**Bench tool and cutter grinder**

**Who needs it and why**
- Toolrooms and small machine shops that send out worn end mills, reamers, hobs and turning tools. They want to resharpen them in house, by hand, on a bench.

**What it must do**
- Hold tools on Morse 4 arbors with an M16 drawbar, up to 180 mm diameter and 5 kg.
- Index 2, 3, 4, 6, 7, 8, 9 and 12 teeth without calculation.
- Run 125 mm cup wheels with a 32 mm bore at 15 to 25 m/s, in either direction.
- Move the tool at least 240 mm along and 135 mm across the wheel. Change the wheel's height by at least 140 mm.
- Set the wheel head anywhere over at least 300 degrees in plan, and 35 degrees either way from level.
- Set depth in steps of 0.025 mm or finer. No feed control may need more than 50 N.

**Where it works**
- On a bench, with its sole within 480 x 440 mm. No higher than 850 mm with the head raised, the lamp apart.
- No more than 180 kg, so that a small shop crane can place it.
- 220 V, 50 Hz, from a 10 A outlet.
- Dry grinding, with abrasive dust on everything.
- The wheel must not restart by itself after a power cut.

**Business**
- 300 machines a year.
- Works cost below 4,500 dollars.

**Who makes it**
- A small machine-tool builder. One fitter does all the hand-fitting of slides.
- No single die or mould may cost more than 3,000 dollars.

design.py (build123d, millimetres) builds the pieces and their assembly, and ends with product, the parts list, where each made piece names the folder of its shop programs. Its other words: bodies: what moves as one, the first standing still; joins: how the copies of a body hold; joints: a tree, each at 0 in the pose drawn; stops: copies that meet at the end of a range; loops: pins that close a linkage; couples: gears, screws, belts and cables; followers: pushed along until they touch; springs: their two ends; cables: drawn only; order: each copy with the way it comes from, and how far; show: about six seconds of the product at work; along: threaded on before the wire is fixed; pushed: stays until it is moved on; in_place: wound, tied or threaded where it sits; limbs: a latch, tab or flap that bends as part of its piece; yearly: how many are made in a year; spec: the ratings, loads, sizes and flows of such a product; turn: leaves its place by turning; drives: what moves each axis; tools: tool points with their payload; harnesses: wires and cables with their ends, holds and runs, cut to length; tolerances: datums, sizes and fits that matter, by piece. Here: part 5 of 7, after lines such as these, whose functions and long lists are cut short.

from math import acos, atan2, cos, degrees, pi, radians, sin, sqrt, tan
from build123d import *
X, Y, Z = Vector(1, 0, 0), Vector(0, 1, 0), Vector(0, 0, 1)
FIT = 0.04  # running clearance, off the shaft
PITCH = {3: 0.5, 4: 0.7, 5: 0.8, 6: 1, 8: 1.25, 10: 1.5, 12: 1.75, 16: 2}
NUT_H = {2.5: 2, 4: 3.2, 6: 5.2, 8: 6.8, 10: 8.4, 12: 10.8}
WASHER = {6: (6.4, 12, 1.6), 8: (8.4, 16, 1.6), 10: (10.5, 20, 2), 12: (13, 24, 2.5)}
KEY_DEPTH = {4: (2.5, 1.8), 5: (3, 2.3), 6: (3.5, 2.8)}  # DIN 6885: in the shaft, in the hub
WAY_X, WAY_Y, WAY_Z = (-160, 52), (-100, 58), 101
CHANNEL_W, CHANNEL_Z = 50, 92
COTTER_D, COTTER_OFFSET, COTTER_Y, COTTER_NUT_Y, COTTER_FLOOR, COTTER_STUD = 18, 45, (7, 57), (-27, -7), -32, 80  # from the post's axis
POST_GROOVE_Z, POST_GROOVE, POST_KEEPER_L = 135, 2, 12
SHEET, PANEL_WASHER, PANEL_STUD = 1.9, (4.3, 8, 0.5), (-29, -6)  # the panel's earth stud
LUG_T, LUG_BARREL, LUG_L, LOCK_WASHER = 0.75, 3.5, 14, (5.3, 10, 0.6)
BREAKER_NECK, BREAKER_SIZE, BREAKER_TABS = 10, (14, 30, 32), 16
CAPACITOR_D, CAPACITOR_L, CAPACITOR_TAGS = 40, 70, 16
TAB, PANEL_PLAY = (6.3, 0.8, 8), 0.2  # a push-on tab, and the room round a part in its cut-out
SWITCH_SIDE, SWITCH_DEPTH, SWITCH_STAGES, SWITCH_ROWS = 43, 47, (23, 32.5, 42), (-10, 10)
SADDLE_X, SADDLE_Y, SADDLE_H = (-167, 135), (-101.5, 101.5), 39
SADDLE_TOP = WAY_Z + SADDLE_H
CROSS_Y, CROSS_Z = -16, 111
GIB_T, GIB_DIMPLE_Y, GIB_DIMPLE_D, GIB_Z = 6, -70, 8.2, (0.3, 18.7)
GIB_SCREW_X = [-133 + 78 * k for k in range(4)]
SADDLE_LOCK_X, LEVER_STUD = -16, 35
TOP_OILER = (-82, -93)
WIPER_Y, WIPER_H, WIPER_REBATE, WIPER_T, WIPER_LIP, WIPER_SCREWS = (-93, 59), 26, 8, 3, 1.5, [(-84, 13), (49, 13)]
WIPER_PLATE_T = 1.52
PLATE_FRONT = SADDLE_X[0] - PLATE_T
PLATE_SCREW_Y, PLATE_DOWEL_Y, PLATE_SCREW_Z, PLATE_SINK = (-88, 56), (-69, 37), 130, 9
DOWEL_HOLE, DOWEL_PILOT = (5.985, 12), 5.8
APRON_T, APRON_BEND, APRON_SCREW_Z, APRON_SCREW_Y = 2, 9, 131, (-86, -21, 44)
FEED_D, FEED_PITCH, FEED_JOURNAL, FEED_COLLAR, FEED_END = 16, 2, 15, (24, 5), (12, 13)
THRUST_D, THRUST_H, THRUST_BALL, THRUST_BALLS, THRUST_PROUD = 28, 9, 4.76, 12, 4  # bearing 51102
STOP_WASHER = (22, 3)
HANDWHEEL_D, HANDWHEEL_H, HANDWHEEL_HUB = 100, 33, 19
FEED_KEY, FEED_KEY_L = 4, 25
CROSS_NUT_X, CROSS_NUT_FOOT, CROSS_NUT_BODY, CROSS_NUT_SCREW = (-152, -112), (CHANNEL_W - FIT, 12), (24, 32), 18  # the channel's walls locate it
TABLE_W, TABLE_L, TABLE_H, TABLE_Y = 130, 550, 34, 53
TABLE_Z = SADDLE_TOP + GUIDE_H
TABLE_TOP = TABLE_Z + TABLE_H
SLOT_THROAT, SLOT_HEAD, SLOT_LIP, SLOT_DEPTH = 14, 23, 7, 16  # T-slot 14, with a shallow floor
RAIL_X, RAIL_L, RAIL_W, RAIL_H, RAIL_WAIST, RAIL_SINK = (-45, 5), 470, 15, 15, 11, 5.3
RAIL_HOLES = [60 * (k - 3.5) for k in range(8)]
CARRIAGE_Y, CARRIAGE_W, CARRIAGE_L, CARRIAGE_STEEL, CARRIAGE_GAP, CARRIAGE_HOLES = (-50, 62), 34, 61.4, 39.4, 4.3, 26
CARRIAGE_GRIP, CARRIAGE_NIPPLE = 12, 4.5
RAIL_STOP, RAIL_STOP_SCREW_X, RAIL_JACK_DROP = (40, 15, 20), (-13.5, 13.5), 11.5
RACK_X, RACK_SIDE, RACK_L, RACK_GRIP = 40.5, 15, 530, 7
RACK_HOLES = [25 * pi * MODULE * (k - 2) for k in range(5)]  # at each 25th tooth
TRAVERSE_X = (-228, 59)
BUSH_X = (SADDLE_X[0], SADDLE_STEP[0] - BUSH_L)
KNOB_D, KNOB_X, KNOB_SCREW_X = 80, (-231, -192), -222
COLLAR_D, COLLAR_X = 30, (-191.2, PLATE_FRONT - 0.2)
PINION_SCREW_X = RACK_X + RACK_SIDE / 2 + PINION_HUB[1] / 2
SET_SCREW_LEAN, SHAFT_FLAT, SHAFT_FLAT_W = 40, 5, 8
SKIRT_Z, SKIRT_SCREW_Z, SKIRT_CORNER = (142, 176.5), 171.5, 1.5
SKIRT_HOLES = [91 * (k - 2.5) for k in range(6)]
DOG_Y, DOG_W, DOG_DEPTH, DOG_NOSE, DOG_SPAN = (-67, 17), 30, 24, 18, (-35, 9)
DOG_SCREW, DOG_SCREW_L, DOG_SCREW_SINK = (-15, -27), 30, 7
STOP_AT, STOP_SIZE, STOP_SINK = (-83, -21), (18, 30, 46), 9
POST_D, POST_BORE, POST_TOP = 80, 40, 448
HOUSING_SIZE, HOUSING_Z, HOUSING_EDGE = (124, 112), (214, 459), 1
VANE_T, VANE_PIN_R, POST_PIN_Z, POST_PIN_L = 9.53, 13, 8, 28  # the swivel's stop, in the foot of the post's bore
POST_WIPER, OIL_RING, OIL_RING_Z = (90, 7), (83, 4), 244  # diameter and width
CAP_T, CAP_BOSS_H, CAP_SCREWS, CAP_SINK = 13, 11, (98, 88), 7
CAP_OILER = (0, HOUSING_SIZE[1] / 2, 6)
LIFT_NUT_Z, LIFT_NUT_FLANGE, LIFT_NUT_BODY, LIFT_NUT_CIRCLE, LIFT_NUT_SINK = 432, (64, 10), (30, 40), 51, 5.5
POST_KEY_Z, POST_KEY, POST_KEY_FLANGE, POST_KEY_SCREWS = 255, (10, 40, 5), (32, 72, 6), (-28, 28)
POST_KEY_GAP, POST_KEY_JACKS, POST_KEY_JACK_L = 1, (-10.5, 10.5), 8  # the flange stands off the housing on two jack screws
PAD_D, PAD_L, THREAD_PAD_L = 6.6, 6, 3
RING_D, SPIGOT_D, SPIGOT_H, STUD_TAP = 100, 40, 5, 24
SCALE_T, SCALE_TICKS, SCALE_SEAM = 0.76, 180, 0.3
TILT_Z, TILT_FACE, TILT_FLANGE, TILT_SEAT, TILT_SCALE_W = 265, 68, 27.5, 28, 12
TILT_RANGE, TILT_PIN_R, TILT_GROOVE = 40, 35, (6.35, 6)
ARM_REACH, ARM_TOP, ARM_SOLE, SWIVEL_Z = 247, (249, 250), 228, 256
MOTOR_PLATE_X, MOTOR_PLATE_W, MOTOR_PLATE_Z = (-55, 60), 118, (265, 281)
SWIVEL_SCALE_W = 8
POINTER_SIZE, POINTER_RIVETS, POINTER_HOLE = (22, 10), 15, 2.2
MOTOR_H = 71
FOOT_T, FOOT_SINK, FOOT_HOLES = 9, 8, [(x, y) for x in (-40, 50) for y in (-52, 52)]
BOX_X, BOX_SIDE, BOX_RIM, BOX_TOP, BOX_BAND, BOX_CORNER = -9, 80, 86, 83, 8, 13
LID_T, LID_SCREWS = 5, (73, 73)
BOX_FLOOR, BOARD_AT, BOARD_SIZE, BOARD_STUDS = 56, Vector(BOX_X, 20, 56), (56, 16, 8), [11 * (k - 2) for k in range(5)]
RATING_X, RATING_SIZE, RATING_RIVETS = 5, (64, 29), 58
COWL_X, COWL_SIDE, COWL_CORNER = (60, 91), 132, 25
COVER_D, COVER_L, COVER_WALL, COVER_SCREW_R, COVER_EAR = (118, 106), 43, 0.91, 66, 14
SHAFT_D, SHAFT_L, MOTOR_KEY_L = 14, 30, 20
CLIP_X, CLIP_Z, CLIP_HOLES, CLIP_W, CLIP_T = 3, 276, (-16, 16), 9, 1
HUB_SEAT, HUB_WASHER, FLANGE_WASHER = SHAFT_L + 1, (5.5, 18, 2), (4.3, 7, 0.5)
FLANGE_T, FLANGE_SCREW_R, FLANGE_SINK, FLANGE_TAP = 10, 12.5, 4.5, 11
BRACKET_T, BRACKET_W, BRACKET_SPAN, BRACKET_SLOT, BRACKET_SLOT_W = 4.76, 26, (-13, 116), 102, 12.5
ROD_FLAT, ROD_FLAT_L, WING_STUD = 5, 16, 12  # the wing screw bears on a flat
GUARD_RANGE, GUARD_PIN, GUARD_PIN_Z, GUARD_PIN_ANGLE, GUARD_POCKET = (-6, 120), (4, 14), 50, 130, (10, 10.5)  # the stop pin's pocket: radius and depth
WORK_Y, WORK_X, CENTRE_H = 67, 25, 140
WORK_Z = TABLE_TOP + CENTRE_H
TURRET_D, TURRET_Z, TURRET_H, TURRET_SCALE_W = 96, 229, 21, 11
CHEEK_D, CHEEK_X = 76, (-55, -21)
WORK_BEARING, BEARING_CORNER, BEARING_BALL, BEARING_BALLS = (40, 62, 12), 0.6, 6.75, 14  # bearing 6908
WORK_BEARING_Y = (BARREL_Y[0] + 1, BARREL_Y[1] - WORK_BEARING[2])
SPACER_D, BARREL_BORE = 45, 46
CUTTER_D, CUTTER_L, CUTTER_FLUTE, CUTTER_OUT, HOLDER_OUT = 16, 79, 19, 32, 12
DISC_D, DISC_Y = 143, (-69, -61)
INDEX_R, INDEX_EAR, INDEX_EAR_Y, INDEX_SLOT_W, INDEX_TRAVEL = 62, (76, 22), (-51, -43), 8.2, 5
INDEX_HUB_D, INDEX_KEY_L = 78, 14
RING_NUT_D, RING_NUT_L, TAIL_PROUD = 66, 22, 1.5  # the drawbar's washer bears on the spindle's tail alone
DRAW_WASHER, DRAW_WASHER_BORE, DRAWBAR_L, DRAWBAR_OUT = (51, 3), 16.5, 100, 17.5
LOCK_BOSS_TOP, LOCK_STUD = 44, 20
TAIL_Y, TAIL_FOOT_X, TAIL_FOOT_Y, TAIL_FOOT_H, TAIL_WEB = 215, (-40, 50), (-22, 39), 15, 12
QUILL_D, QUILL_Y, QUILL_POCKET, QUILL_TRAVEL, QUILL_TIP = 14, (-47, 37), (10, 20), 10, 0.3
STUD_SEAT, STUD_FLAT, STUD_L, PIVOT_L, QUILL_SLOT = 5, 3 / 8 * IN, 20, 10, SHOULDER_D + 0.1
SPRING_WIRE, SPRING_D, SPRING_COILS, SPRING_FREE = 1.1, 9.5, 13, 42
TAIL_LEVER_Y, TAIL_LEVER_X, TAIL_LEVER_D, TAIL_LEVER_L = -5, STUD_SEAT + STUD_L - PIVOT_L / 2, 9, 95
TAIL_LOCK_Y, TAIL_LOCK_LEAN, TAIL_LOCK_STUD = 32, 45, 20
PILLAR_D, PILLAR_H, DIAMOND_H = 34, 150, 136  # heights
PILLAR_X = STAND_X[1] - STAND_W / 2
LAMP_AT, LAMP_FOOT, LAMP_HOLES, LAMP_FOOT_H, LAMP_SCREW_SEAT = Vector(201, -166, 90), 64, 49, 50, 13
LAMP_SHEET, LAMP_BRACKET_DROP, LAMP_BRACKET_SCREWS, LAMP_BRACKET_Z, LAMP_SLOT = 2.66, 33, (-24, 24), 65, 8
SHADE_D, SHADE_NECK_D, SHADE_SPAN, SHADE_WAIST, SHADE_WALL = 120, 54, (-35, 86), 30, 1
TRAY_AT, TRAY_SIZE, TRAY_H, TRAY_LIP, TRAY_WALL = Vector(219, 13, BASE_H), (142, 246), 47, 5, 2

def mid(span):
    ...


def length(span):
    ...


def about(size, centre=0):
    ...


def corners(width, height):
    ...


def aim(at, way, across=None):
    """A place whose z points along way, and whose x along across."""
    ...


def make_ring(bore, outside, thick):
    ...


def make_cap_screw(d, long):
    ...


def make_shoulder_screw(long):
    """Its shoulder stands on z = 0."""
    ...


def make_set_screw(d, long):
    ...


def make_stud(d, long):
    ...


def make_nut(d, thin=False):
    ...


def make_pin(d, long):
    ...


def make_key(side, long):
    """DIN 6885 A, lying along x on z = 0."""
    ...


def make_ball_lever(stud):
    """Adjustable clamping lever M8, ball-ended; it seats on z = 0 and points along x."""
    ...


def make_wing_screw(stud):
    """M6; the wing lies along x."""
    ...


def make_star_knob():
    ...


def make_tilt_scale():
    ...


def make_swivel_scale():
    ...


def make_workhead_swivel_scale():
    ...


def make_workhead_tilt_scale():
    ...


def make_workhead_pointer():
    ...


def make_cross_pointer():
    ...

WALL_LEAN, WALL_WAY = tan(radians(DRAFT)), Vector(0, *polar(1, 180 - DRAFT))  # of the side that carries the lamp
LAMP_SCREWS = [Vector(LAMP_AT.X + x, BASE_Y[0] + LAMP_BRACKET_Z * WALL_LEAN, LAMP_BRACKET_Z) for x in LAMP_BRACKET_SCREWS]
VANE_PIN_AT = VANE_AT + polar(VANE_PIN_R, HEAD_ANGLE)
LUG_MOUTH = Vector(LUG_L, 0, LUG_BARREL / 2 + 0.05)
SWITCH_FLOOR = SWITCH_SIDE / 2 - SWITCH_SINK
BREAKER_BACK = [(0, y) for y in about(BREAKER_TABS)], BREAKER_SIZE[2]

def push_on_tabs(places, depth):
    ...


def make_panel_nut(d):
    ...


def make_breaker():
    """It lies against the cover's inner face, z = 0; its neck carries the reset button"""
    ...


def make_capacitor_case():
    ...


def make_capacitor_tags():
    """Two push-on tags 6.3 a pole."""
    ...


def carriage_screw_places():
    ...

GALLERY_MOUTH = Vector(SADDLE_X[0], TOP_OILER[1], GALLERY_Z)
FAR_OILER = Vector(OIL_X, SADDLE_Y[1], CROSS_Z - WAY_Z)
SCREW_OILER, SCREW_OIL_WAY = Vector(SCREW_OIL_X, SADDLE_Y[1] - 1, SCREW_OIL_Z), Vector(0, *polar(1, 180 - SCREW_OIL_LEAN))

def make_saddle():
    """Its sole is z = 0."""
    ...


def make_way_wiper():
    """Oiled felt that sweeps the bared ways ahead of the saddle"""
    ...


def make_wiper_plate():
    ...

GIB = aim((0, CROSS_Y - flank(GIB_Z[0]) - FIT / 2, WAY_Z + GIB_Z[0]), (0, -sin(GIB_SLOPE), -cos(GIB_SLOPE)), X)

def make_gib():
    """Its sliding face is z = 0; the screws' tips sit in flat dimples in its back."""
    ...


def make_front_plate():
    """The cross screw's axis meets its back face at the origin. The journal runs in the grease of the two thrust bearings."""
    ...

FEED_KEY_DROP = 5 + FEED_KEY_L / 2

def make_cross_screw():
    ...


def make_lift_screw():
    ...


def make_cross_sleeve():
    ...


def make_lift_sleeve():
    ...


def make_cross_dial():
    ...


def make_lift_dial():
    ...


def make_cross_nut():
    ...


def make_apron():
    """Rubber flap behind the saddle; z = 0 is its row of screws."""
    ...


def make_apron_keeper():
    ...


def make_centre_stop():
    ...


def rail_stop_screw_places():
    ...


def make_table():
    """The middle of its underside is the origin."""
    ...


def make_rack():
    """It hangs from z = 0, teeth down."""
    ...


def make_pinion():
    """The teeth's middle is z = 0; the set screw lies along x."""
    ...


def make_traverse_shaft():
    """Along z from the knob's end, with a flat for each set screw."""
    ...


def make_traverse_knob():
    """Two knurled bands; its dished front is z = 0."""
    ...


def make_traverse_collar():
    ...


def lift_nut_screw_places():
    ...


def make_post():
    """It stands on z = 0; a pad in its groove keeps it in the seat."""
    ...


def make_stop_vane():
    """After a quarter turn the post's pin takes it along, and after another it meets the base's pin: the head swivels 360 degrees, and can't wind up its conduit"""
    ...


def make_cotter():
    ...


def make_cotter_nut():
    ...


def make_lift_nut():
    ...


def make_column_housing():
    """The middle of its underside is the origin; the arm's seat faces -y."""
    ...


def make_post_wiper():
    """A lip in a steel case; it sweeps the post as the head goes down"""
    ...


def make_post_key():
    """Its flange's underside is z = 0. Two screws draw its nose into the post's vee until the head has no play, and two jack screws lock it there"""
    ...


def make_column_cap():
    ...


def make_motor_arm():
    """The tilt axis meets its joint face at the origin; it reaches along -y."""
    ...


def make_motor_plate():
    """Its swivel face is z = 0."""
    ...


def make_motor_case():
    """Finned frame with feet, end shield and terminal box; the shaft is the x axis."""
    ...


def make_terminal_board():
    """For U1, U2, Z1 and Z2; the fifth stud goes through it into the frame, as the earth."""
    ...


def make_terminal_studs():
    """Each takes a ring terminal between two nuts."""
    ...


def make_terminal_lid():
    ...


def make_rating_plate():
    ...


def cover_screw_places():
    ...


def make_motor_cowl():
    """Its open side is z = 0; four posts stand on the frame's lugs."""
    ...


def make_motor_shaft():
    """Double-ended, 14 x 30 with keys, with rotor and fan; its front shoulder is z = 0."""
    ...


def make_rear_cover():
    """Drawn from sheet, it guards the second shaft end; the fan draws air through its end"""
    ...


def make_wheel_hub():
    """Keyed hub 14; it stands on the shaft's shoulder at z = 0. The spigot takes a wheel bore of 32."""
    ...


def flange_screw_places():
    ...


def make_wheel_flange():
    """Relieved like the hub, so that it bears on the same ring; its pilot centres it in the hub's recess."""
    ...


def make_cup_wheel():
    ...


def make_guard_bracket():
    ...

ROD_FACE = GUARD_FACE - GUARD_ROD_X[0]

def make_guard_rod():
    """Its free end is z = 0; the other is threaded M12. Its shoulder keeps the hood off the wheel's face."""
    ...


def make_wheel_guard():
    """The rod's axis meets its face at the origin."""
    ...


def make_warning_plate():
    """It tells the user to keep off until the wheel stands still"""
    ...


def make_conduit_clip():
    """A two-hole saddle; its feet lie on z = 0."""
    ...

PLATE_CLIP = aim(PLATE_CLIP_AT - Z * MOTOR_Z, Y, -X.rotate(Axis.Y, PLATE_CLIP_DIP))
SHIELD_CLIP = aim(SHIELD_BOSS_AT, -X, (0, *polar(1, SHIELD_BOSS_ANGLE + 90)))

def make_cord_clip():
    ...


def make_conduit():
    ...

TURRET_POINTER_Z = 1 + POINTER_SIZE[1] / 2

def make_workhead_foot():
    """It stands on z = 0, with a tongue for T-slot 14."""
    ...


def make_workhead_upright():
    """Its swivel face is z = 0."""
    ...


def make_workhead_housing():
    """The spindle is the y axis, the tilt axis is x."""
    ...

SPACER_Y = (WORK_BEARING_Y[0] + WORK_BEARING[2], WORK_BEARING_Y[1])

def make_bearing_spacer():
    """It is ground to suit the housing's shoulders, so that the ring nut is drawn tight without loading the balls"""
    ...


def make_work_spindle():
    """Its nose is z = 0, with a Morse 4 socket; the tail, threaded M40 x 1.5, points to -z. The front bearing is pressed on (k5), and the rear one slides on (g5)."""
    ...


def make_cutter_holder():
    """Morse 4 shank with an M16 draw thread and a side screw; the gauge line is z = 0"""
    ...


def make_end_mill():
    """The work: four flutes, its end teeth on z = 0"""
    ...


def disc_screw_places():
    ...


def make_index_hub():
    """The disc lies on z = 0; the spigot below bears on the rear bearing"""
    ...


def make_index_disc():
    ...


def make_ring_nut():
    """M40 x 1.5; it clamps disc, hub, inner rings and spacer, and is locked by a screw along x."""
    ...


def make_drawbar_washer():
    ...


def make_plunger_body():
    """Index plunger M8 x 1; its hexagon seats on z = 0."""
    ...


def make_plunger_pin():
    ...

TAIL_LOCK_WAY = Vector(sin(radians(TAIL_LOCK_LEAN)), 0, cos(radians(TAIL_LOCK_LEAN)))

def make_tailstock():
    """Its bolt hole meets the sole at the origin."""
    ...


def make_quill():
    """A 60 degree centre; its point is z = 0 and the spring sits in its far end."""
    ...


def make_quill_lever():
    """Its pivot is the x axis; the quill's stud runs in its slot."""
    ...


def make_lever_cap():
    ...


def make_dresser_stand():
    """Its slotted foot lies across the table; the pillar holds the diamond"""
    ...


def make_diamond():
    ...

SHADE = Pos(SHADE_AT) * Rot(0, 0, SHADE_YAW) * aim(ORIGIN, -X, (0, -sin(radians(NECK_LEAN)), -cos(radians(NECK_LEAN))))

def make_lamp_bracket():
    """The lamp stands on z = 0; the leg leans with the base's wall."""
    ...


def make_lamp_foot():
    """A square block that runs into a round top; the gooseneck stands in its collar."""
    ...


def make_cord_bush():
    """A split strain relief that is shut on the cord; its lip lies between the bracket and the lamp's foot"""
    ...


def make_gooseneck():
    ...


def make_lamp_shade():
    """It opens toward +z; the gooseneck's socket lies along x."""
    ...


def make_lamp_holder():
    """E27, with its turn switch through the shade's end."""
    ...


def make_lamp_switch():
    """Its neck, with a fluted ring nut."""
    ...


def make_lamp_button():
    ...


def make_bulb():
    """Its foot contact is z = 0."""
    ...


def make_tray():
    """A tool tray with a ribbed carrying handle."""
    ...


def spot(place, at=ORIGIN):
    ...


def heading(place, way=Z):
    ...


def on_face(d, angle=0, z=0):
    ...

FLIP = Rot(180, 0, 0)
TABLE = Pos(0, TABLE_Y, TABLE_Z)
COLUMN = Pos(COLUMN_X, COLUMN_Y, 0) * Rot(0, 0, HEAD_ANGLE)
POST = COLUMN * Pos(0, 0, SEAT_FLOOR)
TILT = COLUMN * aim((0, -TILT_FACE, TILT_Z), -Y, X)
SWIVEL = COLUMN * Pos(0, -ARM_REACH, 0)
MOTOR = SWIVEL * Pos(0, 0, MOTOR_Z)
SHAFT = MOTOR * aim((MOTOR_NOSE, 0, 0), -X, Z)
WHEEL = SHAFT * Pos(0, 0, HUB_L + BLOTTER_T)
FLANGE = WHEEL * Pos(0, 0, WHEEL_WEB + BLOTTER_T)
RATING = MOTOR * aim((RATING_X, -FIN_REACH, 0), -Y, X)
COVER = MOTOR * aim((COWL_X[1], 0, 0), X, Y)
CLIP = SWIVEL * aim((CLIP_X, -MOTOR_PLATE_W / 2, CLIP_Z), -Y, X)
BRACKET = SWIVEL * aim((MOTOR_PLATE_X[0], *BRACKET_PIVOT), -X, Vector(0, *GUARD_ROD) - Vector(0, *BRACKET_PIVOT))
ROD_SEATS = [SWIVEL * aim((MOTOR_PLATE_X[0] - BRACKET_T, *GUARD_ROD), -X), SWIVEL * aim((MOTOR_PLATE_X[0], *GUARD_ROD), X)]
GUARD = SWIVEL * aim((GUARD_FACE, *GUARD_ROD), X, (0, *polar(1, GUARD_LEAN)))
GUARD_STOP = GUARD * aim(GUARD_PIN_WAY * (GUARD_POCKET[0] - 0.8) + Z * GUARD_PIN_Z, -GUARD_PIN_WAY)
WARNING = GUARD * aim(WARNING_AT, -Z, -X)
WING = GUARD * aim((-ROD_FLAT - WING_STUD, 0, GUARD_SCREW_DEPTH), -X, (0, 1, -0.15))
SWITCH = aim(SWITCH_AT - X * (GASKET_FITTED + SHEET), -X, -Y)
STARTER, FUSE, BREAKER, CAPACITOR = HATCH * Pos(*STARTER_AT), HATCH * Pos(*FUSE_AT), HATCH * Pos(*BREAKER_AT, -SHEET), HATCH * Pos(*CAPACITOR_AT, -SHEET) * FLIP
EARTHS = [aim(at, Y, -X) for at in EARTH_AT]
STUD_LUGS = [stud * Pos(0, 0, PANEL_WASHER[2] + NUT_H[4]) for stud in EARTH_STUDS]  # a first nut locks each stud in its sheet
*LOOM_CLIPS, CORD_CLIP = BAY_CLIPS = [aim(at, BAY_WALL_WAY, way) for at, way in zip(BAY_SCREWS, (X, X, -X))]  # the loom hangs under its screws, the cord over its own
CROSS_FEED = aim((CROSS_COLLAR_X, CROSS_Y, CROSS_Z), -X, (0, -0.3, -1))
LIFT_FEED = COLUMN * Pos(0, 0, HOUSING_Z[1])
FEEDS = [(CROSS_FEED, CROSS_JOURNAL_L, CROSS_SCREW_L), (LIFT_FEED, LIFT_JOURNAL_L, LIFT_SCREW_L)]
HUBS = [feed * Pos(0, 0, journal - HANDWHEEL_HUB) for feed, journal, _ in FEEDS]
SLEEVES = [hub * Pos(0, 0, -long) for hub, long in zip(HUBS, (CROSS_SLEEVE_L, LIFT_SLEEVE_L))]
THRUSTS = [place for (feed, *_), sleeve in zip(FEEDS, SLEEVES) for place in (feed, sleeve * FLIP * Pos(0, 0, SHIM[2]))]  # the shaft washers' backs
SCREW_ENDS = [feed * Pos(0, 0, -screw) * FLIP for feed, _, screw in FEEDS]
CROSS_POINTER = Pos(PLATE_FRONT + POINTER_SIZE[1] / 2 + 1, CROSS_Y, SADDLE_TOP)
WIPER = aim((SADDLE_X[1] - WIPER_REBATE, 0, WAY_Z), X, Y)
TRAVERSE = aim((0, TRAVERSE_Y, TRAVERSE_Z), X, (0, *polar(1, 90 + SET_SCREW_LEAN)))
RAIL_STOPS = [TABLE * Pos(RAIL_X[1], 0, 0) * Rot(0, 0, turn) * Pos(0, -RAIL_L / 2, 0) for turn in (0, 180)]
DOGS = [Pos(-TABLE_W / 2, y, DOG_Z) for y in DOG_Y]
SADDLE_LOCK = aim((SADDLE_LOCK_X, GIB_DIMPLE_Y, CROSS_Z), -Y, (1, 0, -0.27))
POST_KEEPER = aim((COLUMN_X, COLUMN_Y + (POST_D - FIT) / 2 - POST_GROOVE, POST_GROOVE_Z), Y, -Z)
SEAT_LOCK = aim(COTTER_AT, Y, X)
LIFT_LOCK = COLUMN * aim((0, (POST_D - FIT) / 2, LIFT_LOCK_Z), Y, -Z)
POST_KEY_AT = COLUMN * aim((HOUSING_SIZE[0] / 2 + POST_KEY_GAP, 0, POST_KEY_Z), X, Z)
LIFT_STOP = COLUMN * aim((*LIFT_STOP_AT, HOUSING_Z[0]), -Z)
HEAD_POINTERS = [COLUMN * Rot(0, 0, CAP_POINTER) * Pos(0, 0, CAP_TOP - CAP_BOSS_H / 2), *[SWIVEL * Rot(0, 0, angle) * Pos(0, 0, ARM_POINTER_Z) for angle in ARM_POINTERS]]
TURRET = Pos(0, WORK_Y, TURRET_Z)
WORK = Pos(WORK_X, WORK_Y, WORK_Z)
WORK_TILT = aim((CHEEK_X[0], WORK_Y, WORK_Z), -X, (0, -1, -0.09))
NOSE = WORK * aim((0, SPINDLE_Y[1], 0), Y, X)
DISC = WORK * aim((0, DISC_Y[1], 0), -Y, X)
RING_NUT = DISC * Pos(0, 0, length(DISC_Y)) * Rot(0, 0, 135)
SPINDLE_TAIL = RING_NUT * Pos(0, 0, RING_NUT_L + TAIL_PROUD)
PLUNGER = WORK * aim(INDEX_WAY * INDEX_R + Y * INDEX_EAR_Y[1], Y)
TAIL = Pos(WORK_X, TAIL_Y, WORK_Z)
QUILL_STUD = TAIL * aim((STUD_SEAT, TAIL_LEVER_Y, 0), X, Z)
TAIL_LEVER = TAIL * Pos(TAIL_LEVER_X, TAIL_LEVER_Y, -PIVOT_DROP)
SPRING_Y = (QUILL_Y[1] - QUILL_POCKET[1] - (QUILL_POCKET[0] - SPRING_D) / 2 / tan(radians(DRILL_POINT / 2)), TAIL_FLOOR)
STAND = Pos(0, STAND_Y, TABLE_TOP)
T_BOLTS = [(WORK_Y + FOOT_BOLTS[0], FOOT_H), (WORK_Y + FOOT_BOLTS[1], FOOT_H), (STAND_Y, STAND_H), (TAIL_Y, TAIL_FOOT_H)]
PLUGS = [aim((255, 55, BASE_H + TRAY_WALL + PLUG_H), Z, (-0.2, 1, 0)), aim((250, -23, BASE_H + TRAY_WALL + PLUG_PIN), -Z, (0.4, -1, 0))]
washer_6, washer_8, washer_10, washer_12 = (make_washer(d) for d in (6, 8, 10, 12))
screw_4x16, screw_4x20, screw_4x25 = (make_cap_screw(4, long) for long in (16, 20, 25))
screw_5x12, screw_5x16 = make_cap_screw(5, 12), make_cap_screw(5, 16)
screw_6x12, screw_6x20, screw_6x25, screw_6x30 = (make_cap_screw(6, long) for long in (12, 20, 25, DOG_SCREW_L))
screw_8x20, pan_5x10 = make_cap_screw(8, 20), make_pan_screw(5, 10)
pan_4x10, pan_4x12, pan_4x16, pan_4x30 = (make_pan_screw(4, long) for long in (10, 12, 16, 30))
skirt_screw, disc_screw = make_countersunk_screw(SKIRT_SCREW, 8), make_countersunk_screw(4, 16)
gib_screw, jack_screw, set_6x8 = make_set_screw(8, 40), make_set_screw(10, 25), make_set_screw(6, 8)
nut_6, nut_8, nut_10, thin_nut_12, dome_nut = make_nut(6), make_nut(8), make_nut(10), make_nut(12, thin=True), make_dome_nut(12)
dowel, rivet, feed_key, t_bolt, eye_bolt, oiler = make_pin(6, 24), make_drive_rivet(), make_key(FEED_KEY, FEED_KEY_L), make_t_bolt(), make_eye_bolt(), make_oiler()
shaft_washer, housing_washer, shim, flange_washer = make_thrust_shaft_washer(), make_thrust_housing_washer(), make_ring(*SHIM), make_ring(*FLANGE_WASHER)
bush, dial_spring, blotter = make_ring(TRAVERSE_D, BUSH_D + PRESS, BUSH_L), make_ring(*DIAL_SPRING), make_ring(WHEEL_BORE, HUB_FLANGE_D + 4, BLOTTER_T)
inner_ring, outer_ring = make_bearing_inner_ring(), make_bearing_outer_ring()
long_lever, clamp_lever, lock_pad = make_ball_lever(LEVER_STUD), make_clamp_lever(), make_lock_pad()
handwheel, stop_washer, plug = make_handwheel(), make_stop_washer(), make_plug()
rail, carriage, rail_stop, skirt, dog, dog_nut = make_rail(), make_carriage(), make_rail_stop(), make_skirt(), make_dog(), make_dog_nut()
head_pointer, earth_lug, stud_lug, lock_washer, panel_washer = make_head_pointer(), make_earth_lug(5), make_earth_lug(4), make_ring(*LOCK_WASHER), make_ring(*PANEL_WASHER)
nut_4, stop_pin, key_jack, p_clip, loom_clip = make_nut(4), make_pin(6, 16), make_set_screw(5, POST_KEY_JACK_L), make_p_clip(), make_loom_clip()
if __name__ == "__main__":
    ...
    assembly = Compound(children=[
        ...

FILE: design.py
        BREAKER * make_breaker(),  # Breaker-1
        BREAKER * push_on_tabs(*BREAKER_BACK),  # Breaker tabs-1
        BREAKER * Pos(0, 0, SHEET) * make_panel_nut(BREAKER_NECK),  # Breaker nut-1
        CAPACITOR * make_capacitor_case(),  # Capacitor case-1
        CAPACITOR * make_capacitor_tags(),  # Capacitor tags-1
        CAPACITOR * Pos(0, 0, -SHEET) * FLIP * nut_8,  # Capacitor nut-1
        *[place * earth_lug for place in EARTHS],  # Earth lug
        *[place * Pos(0, 0, LUG_T) * lock_washer for place in EARTHS],  # Earth washer

        *[place * Pos(0, 0, LUG_T + LOCK_WASHER[2]) * pan_5x10 for place in EARTHS],  # Earth screw
        *[place * loom_clip for place in LOOM_CLIPS],  # Loom clip
        CORD_CLIP * make_cord_clip(),  # Cord clip-1
        *[place * Pos(0, 0, 2 * CLIP_T) * pan_4x10 for place in BAY_CLIPS],  # Bay clip screw
        Pos(mid(CROSS_NUT_X), CROSS_Y, CROSS_Z) * make_cross_nut(),  # Cross nut-1
        *[Pos(mid(CROSS_NUT_X), y, CHANNEL_Z + CROSS_NUT_FOOT[1]) * screw_6x25 for y in about(2 * CROSS_NUT_SCREW, CROSS_Y)],  # Cross nut screw

        Pos(0, 0, WAY_Z) * make_saddle(),  # Saddle-1
        GIB * make_gib(),  # Gib-1
        *[aim((x, GIB_DIMPLE_Y - 40, CROSS_Z), -Y) * gib_screw for x in GIB_SCREW_X],  # Gib screw
        *[aim((x, SADDLE_Y[0], CROSS_Z), -Y, Z) * nut_8 for x in GIB_SCREW_X],  # Gib nut
        *[lock * lock_pad for lock in (SADDLE_LOCK, POST_KEEPER, LIFT_LOCK, WORK * Pos(0, 0, SPACER_D / 2))],  # Lock pad
        SADDLE_LOCK * Pos(0, 0, PAD_L + LEVER_STUD) * long_lever,  # Ball lever-1
        *[Pos(0, 0, WAY_Z) * place * oiler for place in (Pos(*TOP_OILER, SADDLE_H), aim(FAR_OILER, Y), aim(SCREW_OILER, -SCREW_OIL_WAY))],  # Oiler
        aim(GALLERY_MOUTH + (1, 0, WAY_Z), -X) * set_6x8,  # Gallery plug-1
        Pos(SADDLE_X[0], CROSS_Y, CROSS_Z) * make_front_plate(),  # Front plate-1
        *[aim((PLATE_FRONT + PLATE_SINK, y, PLATE_SCREW_Z), -X) * screw_8x20 for y in PLATE_SCREW_Y],  # Front plate screw
        *[aim((PLATE_FRONT + 0.5, y, PLATE_SCREW_Z), X) * dowel for y in PLATE_DOWEL_Y],  # Front plate dowel
        CROSS_POINTER * make_cross_pointer(),  # Cross pointer-1
        WIPER * make_way_wiper(),  # Way wiper-1
        WIPER * Pos(0, 0, WIPER_T) * make_wiper_plate(),  # Wiper plate-1
        *[WIPER * Pos(*at, WIPER_T + WIPER_PLATE_T) * pan_4x12 for at in WIPER_SCREWS],  # Wiper screw
        Pos(SADDLE_X[1], 0, APRON_SCREW_Z) * make_apron(),  # Apron-1
        Pos(SADDLE_X[1] + APRON_T, 0, APRON_SCREW_Z) * make_apron_keeper(),  # Apron keeper-1
        *[aim((SADDLE_X[1] + APRON_T + SHEET, y, APRON_SCREW_Z), X) * pan_4x12 for y in APRON_SCREW_Y],  # Apron screw
        Pos(*STOP_AT, SADDLE_TOP) * make_centre_stop(),  # Centre stop-1
        Pos(*STOP_AT, SADDLE_TOP + STOP_SIZE[2] - STOP_SINK) * make_cap_screw(8, 50),  # Centre stop screw-1

        CROSS_FEED * make_cross_screw(),  # Cross screw-1
        LIFT_FEED * make_lift_screw(),  # Lift screw-1
        *[place * shaft_washer for place in THRUSTS],  # Thrust shaft washer
        *[place * Pos(0, 0, THRUST_H) * FLIP * housing_washer for place in THRUSTS],  # Thrust housing washer
        *[feed * aim((FEED_END[0] / 2 - KEY_DEPTH[FEED_KEY][0], 0, journal - FEED_KEY_DROP), X, Z) * feed_key for feed, journal, _ in FEEDS],  # Feed key
        *[sleeve * FLIP * shim for sleeve in SLEEVES],  # Feed shim
        SLEEVES[0] * make_cross_sleeve(),  # Cross sleeve-1
        SLEEVES[1] * make_lift_sleeve(),  # Lift sleeve-1
        SLEEVES[0] * make_cross_dial(),  # Cross dial-1
        SLEEVES[1] * make_lift_dial(),  # Lift dial-1
        *[hub * FLIP * dial_spring for hub in HUBS],  # Dial spring
        *[hub * handwheel for hub in HUBS],  # Handwheel
        *[hub * Pos(0, 0, HANDWHEEL_HUB) * dome_nut for hub in HUBS],  # Dome nut
        *[end * stop_washer for end in SCREW_ENDS],  # Stop washer
        *[end * Pos(0, 0, STOP_WASHER[1]) * screw_6x12 for end in SCREW_ENDS],  # Stop washer screw

        TABLE * make_table(),  # Table-1
        *[TABLE * Pos(x, 0, 0) * rail for x in RAIL_X],  # Rail
        *[TABLE * aim((x, y, RAIL_SINK - RAIL_H), -Z) * screw_4x20 for x in RAIL_X for y in RAIL_HOLES],  # Rail screw
        *[Pos(x, y, TABLE_Z) * Rot(0, 0, turn) * carriage for x in RAIL_X for y, turn in zip(CARRIAGE_Y, (0, 180))],  # Carriage
        *[aim((*at, SADDLE_TOP - CARRIAGE_GRIP), -Z) * screw_4x16 for at in carriage_screw_places()],  # Carriage screw
        *[end * Pos(0, -1 - RAIL_STOP[1] / 2, 0) * rail_stop for end in RAIL_STOPS],  # Rail stop
        *[TABLE * aim((*at, 5 - RAIL_STOP[2]), -Z) * screw_4x25 for at in rail_stop_screw_places()],  # Rail stop screw
        *[end * aim((0, -25, -RAIL_JACK_DROP), -Y) * jack_screw for end in RAIL_STOPS],  # Rail jack screw
        *[end * aim((0, -1 - RAIL_STOP[1], -RAIL_JACK_DROP), -Y, X) * nut_10 for end in RAIL_STOPS],  # Rail jack nut
        TABLE * Pos(RACK_X, 0, 0) * make_rack(),  # Rack-1
        *[TABLE * aim((RACK_X, y, -RACK_GRIP), -Z) * screw_4x16 for y in RACK_HOLES],  # Rack screw
        *[Pos(0, TABLE_Y, SKIRT_SCREW_Z) * Rot(0, 0, turn) * Pos(TABLE_W / 2, 0, 0) * skirt for turn in (180, 0)],  # Skirt
        *[aim((side * (TABLE_W / 2 + SHEET), TABLE_Y + y, SKIRT_SCREW_Z), X * side) * skirt_screw for side in (-1, 1) for y in SKIRT_HOLES],  # Skirt screw
        *[TRAVERSE * Pos(0, 0, x) * bush for x in BUSH_X],  # Traverse bush
        TRAVERSE * Pos(0, 0, TRAVERSE_X[0]) * make_traverse_shaft(),  # Traverse shaft-1
        TRAVERSE * Pos(0, 0, RACK_X) * make_pinion(),  # Pinion-1
        TRAVERSE * Pos(0, 0, COLLAR_X[0]) * make_traverse_collar(),  # Traverse collar-1
        TRAVERSE * Pos(0, 0, KNOB_X[0]) * make_traverse_knob(),  # Traverse knob-1
        *[TRAVERSE * aim((SHAFT_FLAT + 8, 0, x), X) * set_6x8 for x in (PINION_SCREW_X, mid(COLLAR_X), KNOB_SCREW_X)],  # Set screw
        *[place * dog for place in DOGS],  # Dog
        *[place * dog_nut for place in DOGS],  # Dog nut
        *[place * aim((-DOG_DEPTH, 0, 0), -X, (0, -1, rise)) * long_lever for place, rise in zip(DOGS, (0.25, 0))],  # Ball lever
        *[place * aim((DOG_SCREW[0], side * (DOG_W / 2 - DOG_SCREW_SINK), DOG_SCREW[1]), Y * side) * screw_6x30 for place, side in zip(DOGS, (-1, 1))],  # Dog screw

        POST * make_post(),  # Post-1
        POST * aim((POST_D / 2 - 1, 0, POST_PIN_Z), -X) * make_pin(6, POST_PIN_L),  # Post stop pin-1
        Pos(VANE_PIN_AT - Z * DOWEL_HOLE[1]) * stop_pin,  # Seat stop pin-1
        POST * make_stop_vane(),  # Stop vane-1
        POST * make_shoulder_screw(PIVOT_L),  # Vane pivot-1
        POST_KEEPER * Pos(0, 0, PAD_L + POST_KEEPER_L) * make_set_screw(8, POST_KEEPER_L),  # Post keeper screw-1
        SEAT_LOCK * make_cotter_nut(),  # Cotter nut-1
        SEAT_LOCK * make_cotter(),  # Cotter-1
        SEAT_LOCK * Pos(0, 0, COTTER_Y[1]) * Rot(0, 0, 90) * make_ball_lever(COTTER_STUD),  # Cotter lever-1
        LIFT_LOCK * Pos(0, 0, PAD_L + 20) * make_ball_lever(20),  # Column lever-1
        COLUMN * Pos(0, 0, LIFT_NUT_Z) * make_lift_nut(),  # Lift nut-1
        *[COLUMN * Pos(*at, LIFT_NUT_Z + LIFT_NUT_FLANGE[1] - LIFT_NUT_SINK) * screw_5x16 for at in lift_nut_screw_places()],  # Lift nut screw
        COLUMN * Pos(0, 0, HOUSING_Z[0]) * make_column_housing(),  # Column housing-1
        COLUMN * Pos(0, 0, HOUSING_Z[0]) * make_post_wiper(),  # Post wiper-1
        COLUMN * aim((0, HOUSING_SIZE[1] / 2, OIL_RING_Z), Y) * oiler,  # Oiler-4
        LIFT_FEED * aim(CAP_OILER, Y) * oiler,  # Oiler-5
        POST_KEY_AT * make_post_key(),  # Post key-1
        *[POST_KEY_AT * Pos(x, 0, POST_KEY_FLANGE[2]) * screw_5x16 for x in POST_KEY_SCREWS],  # Post key screw
        *[POST_KEY_AT * Pos(0, y, POST_KEY_JACK_L - POST_KEY_GAP) * key_jack for y in POST_KEY_JACKS],  # Key jack screw
        LIFT_STOP * washer_8,  # Lift stop washer-1
        LIFT_STOP * Pos(0, 0, WASHER[8][2]) * make_cap_screw(8, 16),  # Lift stop screw-1
        LIFT_FEED * make_column_cap(),  # Column cap-1
        *[LIFT_FEED * Pos(*at, CAP_T - CAP_SINK) * screw_6x20 for at in corners(*CAP_SCREWS)],  # Cap screw
        *[place * head_pointer for place in HEAD_POINTERS],  # Head pointer

        COLUMN * Pos(0, -TILT_FACE, TILT_Z) * make_motor_arm(),  # Motor arm-1
        TILT * Pos(0, 0, 0.5) * make_tilt_scale(),  # Tilt scale-1
        TILT * Pos(0, TILT_PIN_R, -11) * stop_pin,  # Tilt stop pin-1
        SWIVEL * Pos(0, TILT_PIN_R, SWIVEL_Z - 11) * stop_pin,  # Swivel stop pin-1
        TILT * Pos(0, 0, 44) * make_stud(12, 60),  # Tilt stud-1
        TILT * Pos(0, 0, TILT_SEAT) * washer_12,  # Clamp washer-1
        TILT * Pos(0, 0, TILT_SEAT + WASHER[12][2]) * make_nut(12),  # Tilt nut-1
        SWIVEL * Pos(0, 0, SWIVEL_Z) * make_motor_plate(),  # Motor plate-1
        SWIVEL * Pos(0, 0, MOTOR_PLATE_Z[0] - SWIVEL_SCALE_W) * make_swivel_scale(),  # Swivel scale-1
        SWIVEL * aim((0, 0, ARM_SOLE), -Z) * washer_12,  # Clamp washer-2
        SWIVEL * aim((0, 0, ARM_SOLE - WASHER[12][2]), -Z, (-1, 0.9, 0)) * clamp_lever,  # Clamp lever-1
        MOTOR * make_motor_case(),  # Motor case-1
        MOTOR * Pos(BOARD_AT) * make_terminal_board(),  # Terminal board-1
        MOTOR * Pos(BOARD_AT) * make_terminal_studs(),  # Terminal studs-1
        MOTOR * Pos(BOX_X, 0, BOX_TOP) * make_terminal_lid(),  # Terminal lid-1
        *[MOTOR * Pos(BOX_X + x, y, BOX_TOP + LID_T) * pan_4x12 for x, y in corners(*LID_SCREWS)],  # Lid screw
        RATING * make_rating_plate(),  # Rating plate-1
        MOTOR * aim((COWL_X[0], 0, 0), X, Y) * make_motor_cowl(),  # Motor cowl-1
        SHAFT * make_motor_shaft(),  # Motor shaft-1
        *[MOTOR * Pos(*at, FOOT_T - MOTOR_H) * washer_6 for at in FOOT_HOLES],  # Motor washer
        *[MOTOR * Pos(*at, FOOT_T - MOTOR_H + WASHER[6][2]) * nut_6 for at in FOOT_HOLES],  # Motor nut
        *[MOTOR * place * p_clip for place in (PLATE_CLIP, SHIELD_CLIP)],  # P clip
        MOTOR * SHIELD_CLIP * Pos(0, 0, 2 * CLIP_T) * screw_6x12,  # Shield clip screw-1
        MOTOR * PLATE_CLIP * Pos(0, 0, 2 * CLIP_T) * screw_6x12,  # Plate clip screw-1
        *[SWIVEL * aim((*at, MOTOR_PLATE_Z[0] + FOOT_SINK), -Z) * screw_6x25 for at in FOOT_HOLES],  # Motor bolt
        COVER * make_rear_cover(),  # Rear cover-1
        *[COVER * Pos(*at, COVER_WALL) * panel_washer for at in cover_screw_places()],  # Cover washer
        *[COVER * Pos(*at, COVER_WALL + PANEL_WASHER[2]) * pan_4x30 for at in cover_screw_places()],  # Rear cover screw
        MOTOR * make_conduit(),  # Conduit-1
        CLIP * make_conduit_clip(),  # Conduit clip-1
        *[CLIP * Pos(x, 0, CLIP_T) * pan_5x10 for x in CLIP_HOLES],  # Clip screw
        SHAFT * aim((SHAFT_D / 2 - KEY_DEPTH[5][0], 0, SHAFT_L / 2), X, Z) * make_key(5, MOTOR_KEY_L),  # Motor key-1
        SHAFT * make_wheel_hub(),  # Wheel hub-1
        SHAFT * Pos(0, 0, HUB_SEAT) * make_ring(*HUB_WASHER),  # Hub washer-1
        SHAFT * Pos(0, 0, HUB_SEAT + HUB_WASHER[2]) * screw_5x12,  # Hub screw-1
        *[place * FLIP * blotter for place in (WHEEL, FLANGE)],  # Blotter
        WHEEL * make_cup_wheel(),  # Cup wheel-1
        FLANGE * make_wheel_flange(),  # Wheel flange-1
        *[FLANGE * Pos(*at, FLANGE_T - FLANGE_SINK) * flange_washer for at in flange_screw_places()],  # Flange washer
        *[FLANGE * Pos(*at, FLANGE_T - FLANGE_SINK + FLANGE_WASHER[2]) * screw_4x16 for at in flange_screw_places()],  # Flange screw
        BRACKET * make_guard_bracket(),  # Guard bracket-1
        BRACKET * Pos(0, 0, BRACKET_T) * washer_12,  # Guard washer-1
        BRACKET * Pos(0, 0, BRACKET_T + WASHER[12][2]) * make_cap_screw(12, 25),  # Bracket screw-1
        GUARD * Pos(0, 0, -ROD_FACE) * make_guard_rod(),  # Guard rod-1
        GUARD_STOP * make_pin(*GUARD_PIN),  # Guard stop pin-1
        *[seat * washer_12 for seat in ROD_SEATS],  # Guard washer
        *[seat * Pos(0, 0, WASHER[12][2]) * thin_nut_12 for seat in ROD_SEATS],  # Rod nut
        GUARD * make_wheel_guard(),  # Wheel guard-1
        WARNING * make_warning_plate(),  # Warning plate-1
        WING * make_wing_screw(WING_STUD),  # Wing screw-1

        *[Pos(0, y, TABLE_TOP - SLOT_LIP) * t_bolt for y, _ in T_BOLTS],  # Tee bolt
        *[Pos(0, y, TABLE_TOP + high) * washer_10 for y, high in T_BOLTS],  # Tee bolt washer
        *[Pos(0, y, TABLE_TOP + high + WASHER[10][2]) * nut_10 for y, high in T_BOLTS],  # Tee bolt nut
        Pos(0, WORK_Y, TABLE_TOP) * make_workhead_foot(),  # Workhead foot-1
        TURRET * Pos(0, 0, -0.5) * FLIP * Rot(0, 0, -90) * make_workhead_swivel_scale(),  # Workhead swivel scale-1
        TURRET * Pos(0, 0, 36) * make_stud(12, 50),  # Workhead stud-1
        TURRET * make_workhead_upright(),  # Workhead upright-1
        TURRET * Rot(0, 0, 180) * Pos(0, 0, TURRET_POINTER_Z) * make_workhead_pointer(),  # Workhead pointer-1
        TURRET * Pos(0, 0, TURRET_H) * washer_12,  # Clamp washer-3
        TURRET * Pos(0, 0, TURRET_H + WASHER[12][2]) * dome_nut,  # Dome nut-3
        WORK * make_workhead_housing(),  # Workhead housing-1
        aim((CHEEK_X[1] + 0.5, WORK_Y, WORK_Z), X, -Z) * make_workhead_tilt_scale(),  # Workhead tilt scale-1
        WORK_TILT * washer_12,  # Clamp washer-4
        WORK_TILT * Pos(0, 0, WASHER[12][2]) * clamp_lever,  # Clamp lever-2
        WORK * Pos(0, 0, SPACER_D / 2 + PAD_L + LOCK_STUD) * make_star_knob(),  # Star knob-1
        *[WORK * aim((0, y, 0), Y) * outer_ring for y in WORK_BEARING_Y],  # Bearing outer ring
        *[WORK * aim((0, y, 0), Y) * inner_ring for y in WORK_BEARING_Y],  # Bearing inner ring
        WORK * aim((0, SPACER_Y[0], 0), Y) * make_bearing_spacer(),  # Bearing spacer-1
        NOSE * make_work_spindle(),  # Work spindle-1
        NOSE * make_cutter_holder(),  # Cutter holder-1

        NOSE * aim((CUTTER_D / 2 + 8, 0, HOLDER_OUT / 2), X) * set_6x8,  # Holder screw-1
        NOSE * Pos(0, 0, CUTTER_OUT) * make_end_mill(),  # End mill-1
        DISC * aim((WORK_BEARING[0] / 2 - KEY_DEPTH[6][0], 0, -1), X, Z) * make_key(6, INDEX_KEY_L),  # Index key-1
        DISC * make_index_hub(),  # Index hub-1
        DISC * make_index_disc(),  # Index disc-1
        *[DISC * Pos(*at, length(DISC_Y) - 0.2) * disc_screw for at in disc_screw_places()],  # Disc screw
        RING_NUT * make_ring_nut(),  # Ring nut-1
        RING_NUT * aim((WORK_BEARING[0] / 2, 0, RING_NUT_L / 2), X) * make_pin(PAD_D, THREAD_PAD_L),  # Thread pad-1
        RING_NUT * aim((WORK_BEARING[0] / 2 + THREAD_PAD_L + 10, 0, RING_NUT_L / 2), X) * make_set_screw(8, 10),  # Ring nut screw-1
        SPINDLE_TAIL * Pos(0, 0, DRAWBAR_OUT) * make_stud(16, DRAWBAR_L),  # Drawbar-1
        SPINDLE_TAIL * make_drawbar_washer(),  # Drawbar washer-1
        SPINDLE_TAIL * Pos(0, 0, DRAW_WASHER[1]) * Rot(0, 0, -12) * make_nut(16, thin=True),  # Drawbar nut-1
        PLUNGER * make_plunger_body(),  # Plunger body-1
        PLUNGER * make_plunger_pin(),  # Plunger pin-1
        PLUNGER * Pos(0, 0, -length(INDEX_EAR_Y)) * FLIP * make_nut(8, thin=True),  # Plunger nut-1
        *[CROSS_POINTER * Pos(0, y, SCALE_T) * rivet for y in about(POINTER_RIVETS)],  # Drive rivet
        *[pointer * place * rivet for pointer in HEAD_POINTERS for place in on_face(RING_D)],  # Drive rivet
        *[TURRET * place * rivet for place in on_face(TURRET_D, 180, TURRET_POINTER_Z)],  # Drive rivet
        *[RATING * Pos(x, 0, SCALE_T) * rivet for x in about(RATING_RIVETS)],  # Drive rivet

        Pos(0, TAIL_Y, TABLE_TOP) * make_tailstock(),  # Tailstock-1
        TAIL * aim((0, QUILL_Y[0], 0), Y, X) * make_quill(),  # Quill-1
        TAIL * aim((0, SPRING_Y[0], 0), Y) * make_ring(SPRING_D - 2 * SPRING_WIRE, SPRING_D, length(SPRING_Y)),  # Quill spring-1
        QUILL_STUD * make_shoulder_screw(STUD_L),  # Quill stud-1
        TAIL_LEVER * aim((-PIVOT_L / 2, 0, 0), X) * make_shoulder_screw(PIVOT_L),  # Lever pivot-1
        TAIL_LEVER * make_quill_lever(),  # Quill lever-1
        TAIL_LEVER * Pos(0, 0, TAIL_LEVER_L) * make_lever_cap(),  # Lever cap-1
        TAIL * aim(Y * TAIL_LOCK_Y + TAIL_LOCK_WAY * ((QUILL_D - FIT) / 2 + TAIL_LOCK_STUD), TAIL_LOCK_WAY, TAIL_LOCK_WAY.cross(Y)) * make_wing_screw(TAIL_LOCK_STUD),  # Quill lock screw-1
        STAND * make_dresser_stand(),  # Dresser stand-1
        STAND * aim((PILLAR_X, 0, DIAMOND_H), X) * make_diamond(),  # Diamond-1
        STAND * Pos(PILLAR_X, 0, DIAMOND_H + 4.98 + 8) * set_6x8,  # Set screw-4

        Pos(LAMP_AT) * make_lamp_bracket(),  # Lamp bracket-1
        *[aim(at + WALL_WAY * LAMP_SHEET, WALL_WAY) * screw_5x12 for at in LAMP_SCREWS],  # Lamp bracket screw
        Pos(LAMP_AT) * make_cord_bush(),  # Cord bush-1
        Pos(LAMP_AT) * make_lamp_foot(),  # Lamp foot-1
        *[Pos(LAMP_AT) * Pos(*at, LAMP_SCREW_SEAT) * screw_4x20 for at in corners(LAMP_HOLES, LAMP_HOLES)],  # Lamp screw
        *[Pos(LAMP_AT) * aim((*at, -LAMP_SHEET), -Z, X) * nut_4 for at in corners(LAMP_HOLES, LAMP_HOLES)],  # Lamp nut
        Pos(LAMP_AT + Z * LAMP_FOOT_H) * make_gooseneck(),  # Gooseneck-1
        SHADE * make_lamp_shade(),  # Lamp shade-1
        SHADE * make_lamp_holder(),  # Lamp holder-1
        SHADE * Pos(0, 0, SHADE_SPAN[0]) * FLIP * make_lamp_switch(),  # Lamp switch-1
        SHADE * Pos(0, 0, SHADE_SPAN[0] - 10) * FLIP * make_lamp_button(),  # Lamp button-1
        SHADE * Pos(0, 0, SHADE_SPAN[0] + SHADE_WALL + 30) * make_bulb(),  # Bulb-1
        Pos(TRAY_AT) * make_tray(),  # Tray-1
        *[place * plug for place in PLUGS],  # Plug
    ])


# ---------------------------------------------------------------- product

IRON, C45, FREE, ALLOY = "cast iron GJL-300", "steel C45", "free-cutting steel 11SMnPb30", "alloy steel 42CrMo4"
WHITE, SLATE, BLACK, BLACKENED, SATIN = "#dcddd5 paint", "#262d38 paint", "black plastic", "blackened steel", "zinc steel"
MOTOR_UNIT = "foot motor 71, single-phase 220 V 550 W, 2800 rpm, two shaft ends 14 x 30, built to order with feet 90 x 104"
GUIDE_UNIT = "profile rail and carriage 15, standard, 470 long, 11.4 kN"
THRUST_UNIT = "axial ball bearing 51102 with cage, 15 x 28 x 9"
BEARING_UNIT = "ball bearing 6908-2RS, 40 x 62 x 12"
SWITCH_UNIT = "reversing drum switch for a single-phase motor, 250 V 16 A, forward-off-reverse, three stages"
STARTER_UNIT = "no-volt-release start and stop switch, 2-pole, 250 V 16 A, IP54, with a latching mushroom stop, tabs 6.3"
BREAKER_UNIT = "thermal overload circuit breaker 4 A 250 V, trips from 115%, reset by hand, sealed neck M10"
FUSE_UNIT = "panel fuse holder for 5 x 20, 250 V 10 A, IP54, neck M12, screw cap"
CAPACITOR_UNIT = "motor run capacitor 16 uF 450 V, 40 x 70, tags, M8 stud"
PLUNGER_UNIT = "index plunger M8x1, pin 3, travel 5, with rest position"
LAMP_UNIT = "gooseneck machine lamp 220 V, E27, with switch and cord"


def thread(d, start, end, male=True, pitch=None):
    start, end = [(0, 0, at) if isinstance(at, (int, float)) else at for at in (start, end)]
    return {"male": male, "d": d, "pitch": pitch or PITCH[d], "from": start, "to": end}


def made(material, finish, *threads):
    return {"material": material, "finish": finish, **({"threads": threads} if threads else {})}


def bought(name, material, finish, grams, *threads, **more):
    return {"bought": name, "material": material, "finish": finish, "grams": grams, **({"threads": threads} if threads else {}), **more}


def standard(name, finish=SATIN):
    return {"bought": name, "finish": finish}


def each(piece, *numbers):
    """Copies 1 to n, or first to last."""
    first, last = numbers if len(numbers) == 2 else (1, *numbers)
    return [f"{piece}-{k}" for k in range(first, last + 1)]


def one(*pieces, copy=1):
    return [f"{piece}-{copy}" for piece in pieces]


def put(copies, way=None, travel=0):
    step = {"put": [copies] if isinstance(copies, str) else copies}
    return step if way is None else {**step, "from": list(way), "travel": travel}


def stack(copies, way, travel):
    return [put(copy, way, travel) for copy in copies]


def joint(name, kind, on, moves, place, axis=Z, **more):
    return {"name": name, "type": kind, "on": on, "moves": moves, "at": spot(place), "axis": heading(place, axis), **more}


def stop(name, at, first, second):
    return {"joint": name, "at": at, "between": [first, second]}


def xyz(at):
    return [round(v, 3) for v in Vector(at)]


def terminal(on, by, place, at, out, **more):
    return {"on": on, "by": by, "at": spot(place, at), "out": heading(place, Vector(out).normalized()), **more}


def grip(by, place, at, along):
    return {"by": by, "at": spot(place, at), "along": heading(place, along)}


def breakout(at, along):
    return {"at": xyz(at), "along": xyz(Vector(along).normalized())}


def lay(start, long, points, end, **more):
    """A run of that free length, led by the points."""
    return {"via": [start, long, *map(xyz, points), end], **more}


def bent(points, radius):
    """A cord's way, with a bend of that radius at each corner."""
    with BuildLine() as path:
        FilletPolyline(*map(Vector, points), radius=radius)
    return path.wire()


def middle_of(path, pitch, place=Pos()):
    """Points along the middle of a hose or a cord, between its ends."""
    count = round(path.length / pitch)
    return [spot(place, path @ (k / count)) for k in range(1, count)]


AFTER_THREADING = {"fitted_in_place": True}  # crimped on once its wire has passed the gland


def tab_terminal(on, part, back, k):
    """A fully insulated receptacle 6.3 on a part's tab."""
    places, depth = back
    return terminal(on, "spade 6.3", part, (*places[k], -depth - TAB[2]), -Z, row=heading(part, X))


def capacitor_terminal(side):
    return terminal("Capacitor tags-1", "spade 6.3", CAPACITOR, (side * CAPACITOR_TAGS / 2, 3.5, CAPACITOR_L + 9), Z, row=heading(CAPACITOR, X))


def earth_terminal(k):
    return terminal(f"Earth screw-{k}", "ring M5", EARTHS[k - 1], LUG_MOUTH, X, drawn=f"Earth lug-{k}")


def stud_terminal(k):
    return terminal(f"Earth stud-{k}", "ring M4", STUD_LUGS[k - 1], LUG_MOUTH, X, drawn=f"Panel earth lug-{k}")


def switch_terminal(stage, row, side):
    """side: -1 toward the supply, 1 toward the motor. The first stage's wires leave aslant, into their grooves."""
    out = Vector(0, 0 if stage else 2 * row - 1, -1).normalized()
    return terminal("Switch terminals-1", "ferrule", SWITCH, Vector(side * (SWITCH_FLOOR + 2), SWITCH_ROWS[row], -SHEET - SWITCH_STAGES[stage]) + out * 3, out)


def motor_terminal(k):
    return terminal("Terminal studs-1", "ring M4", MOTOR, BOARD_AT + (BOARD_STUDS[k], 0, BOARD_SIZE[2] + NUT_H[4]), -Y, row=list(Z)) | AFTER_THREADING


def thrust(k):
    return one("Thrust shaft washer", "Thrust housing washer", copy=k)


def feed_copies(k, name):
    turning = each("Thrust shaft washer", 2 * k - 1, 2 * k)
    return one(f"{name} screw", f"{name} sleeve", f"{name} dial") + one("Feed shim", "Feed key", "Dial spring", "Handwheel", "Dome nut", "Stop washer", "Stop washer screw", copy=k) + turning
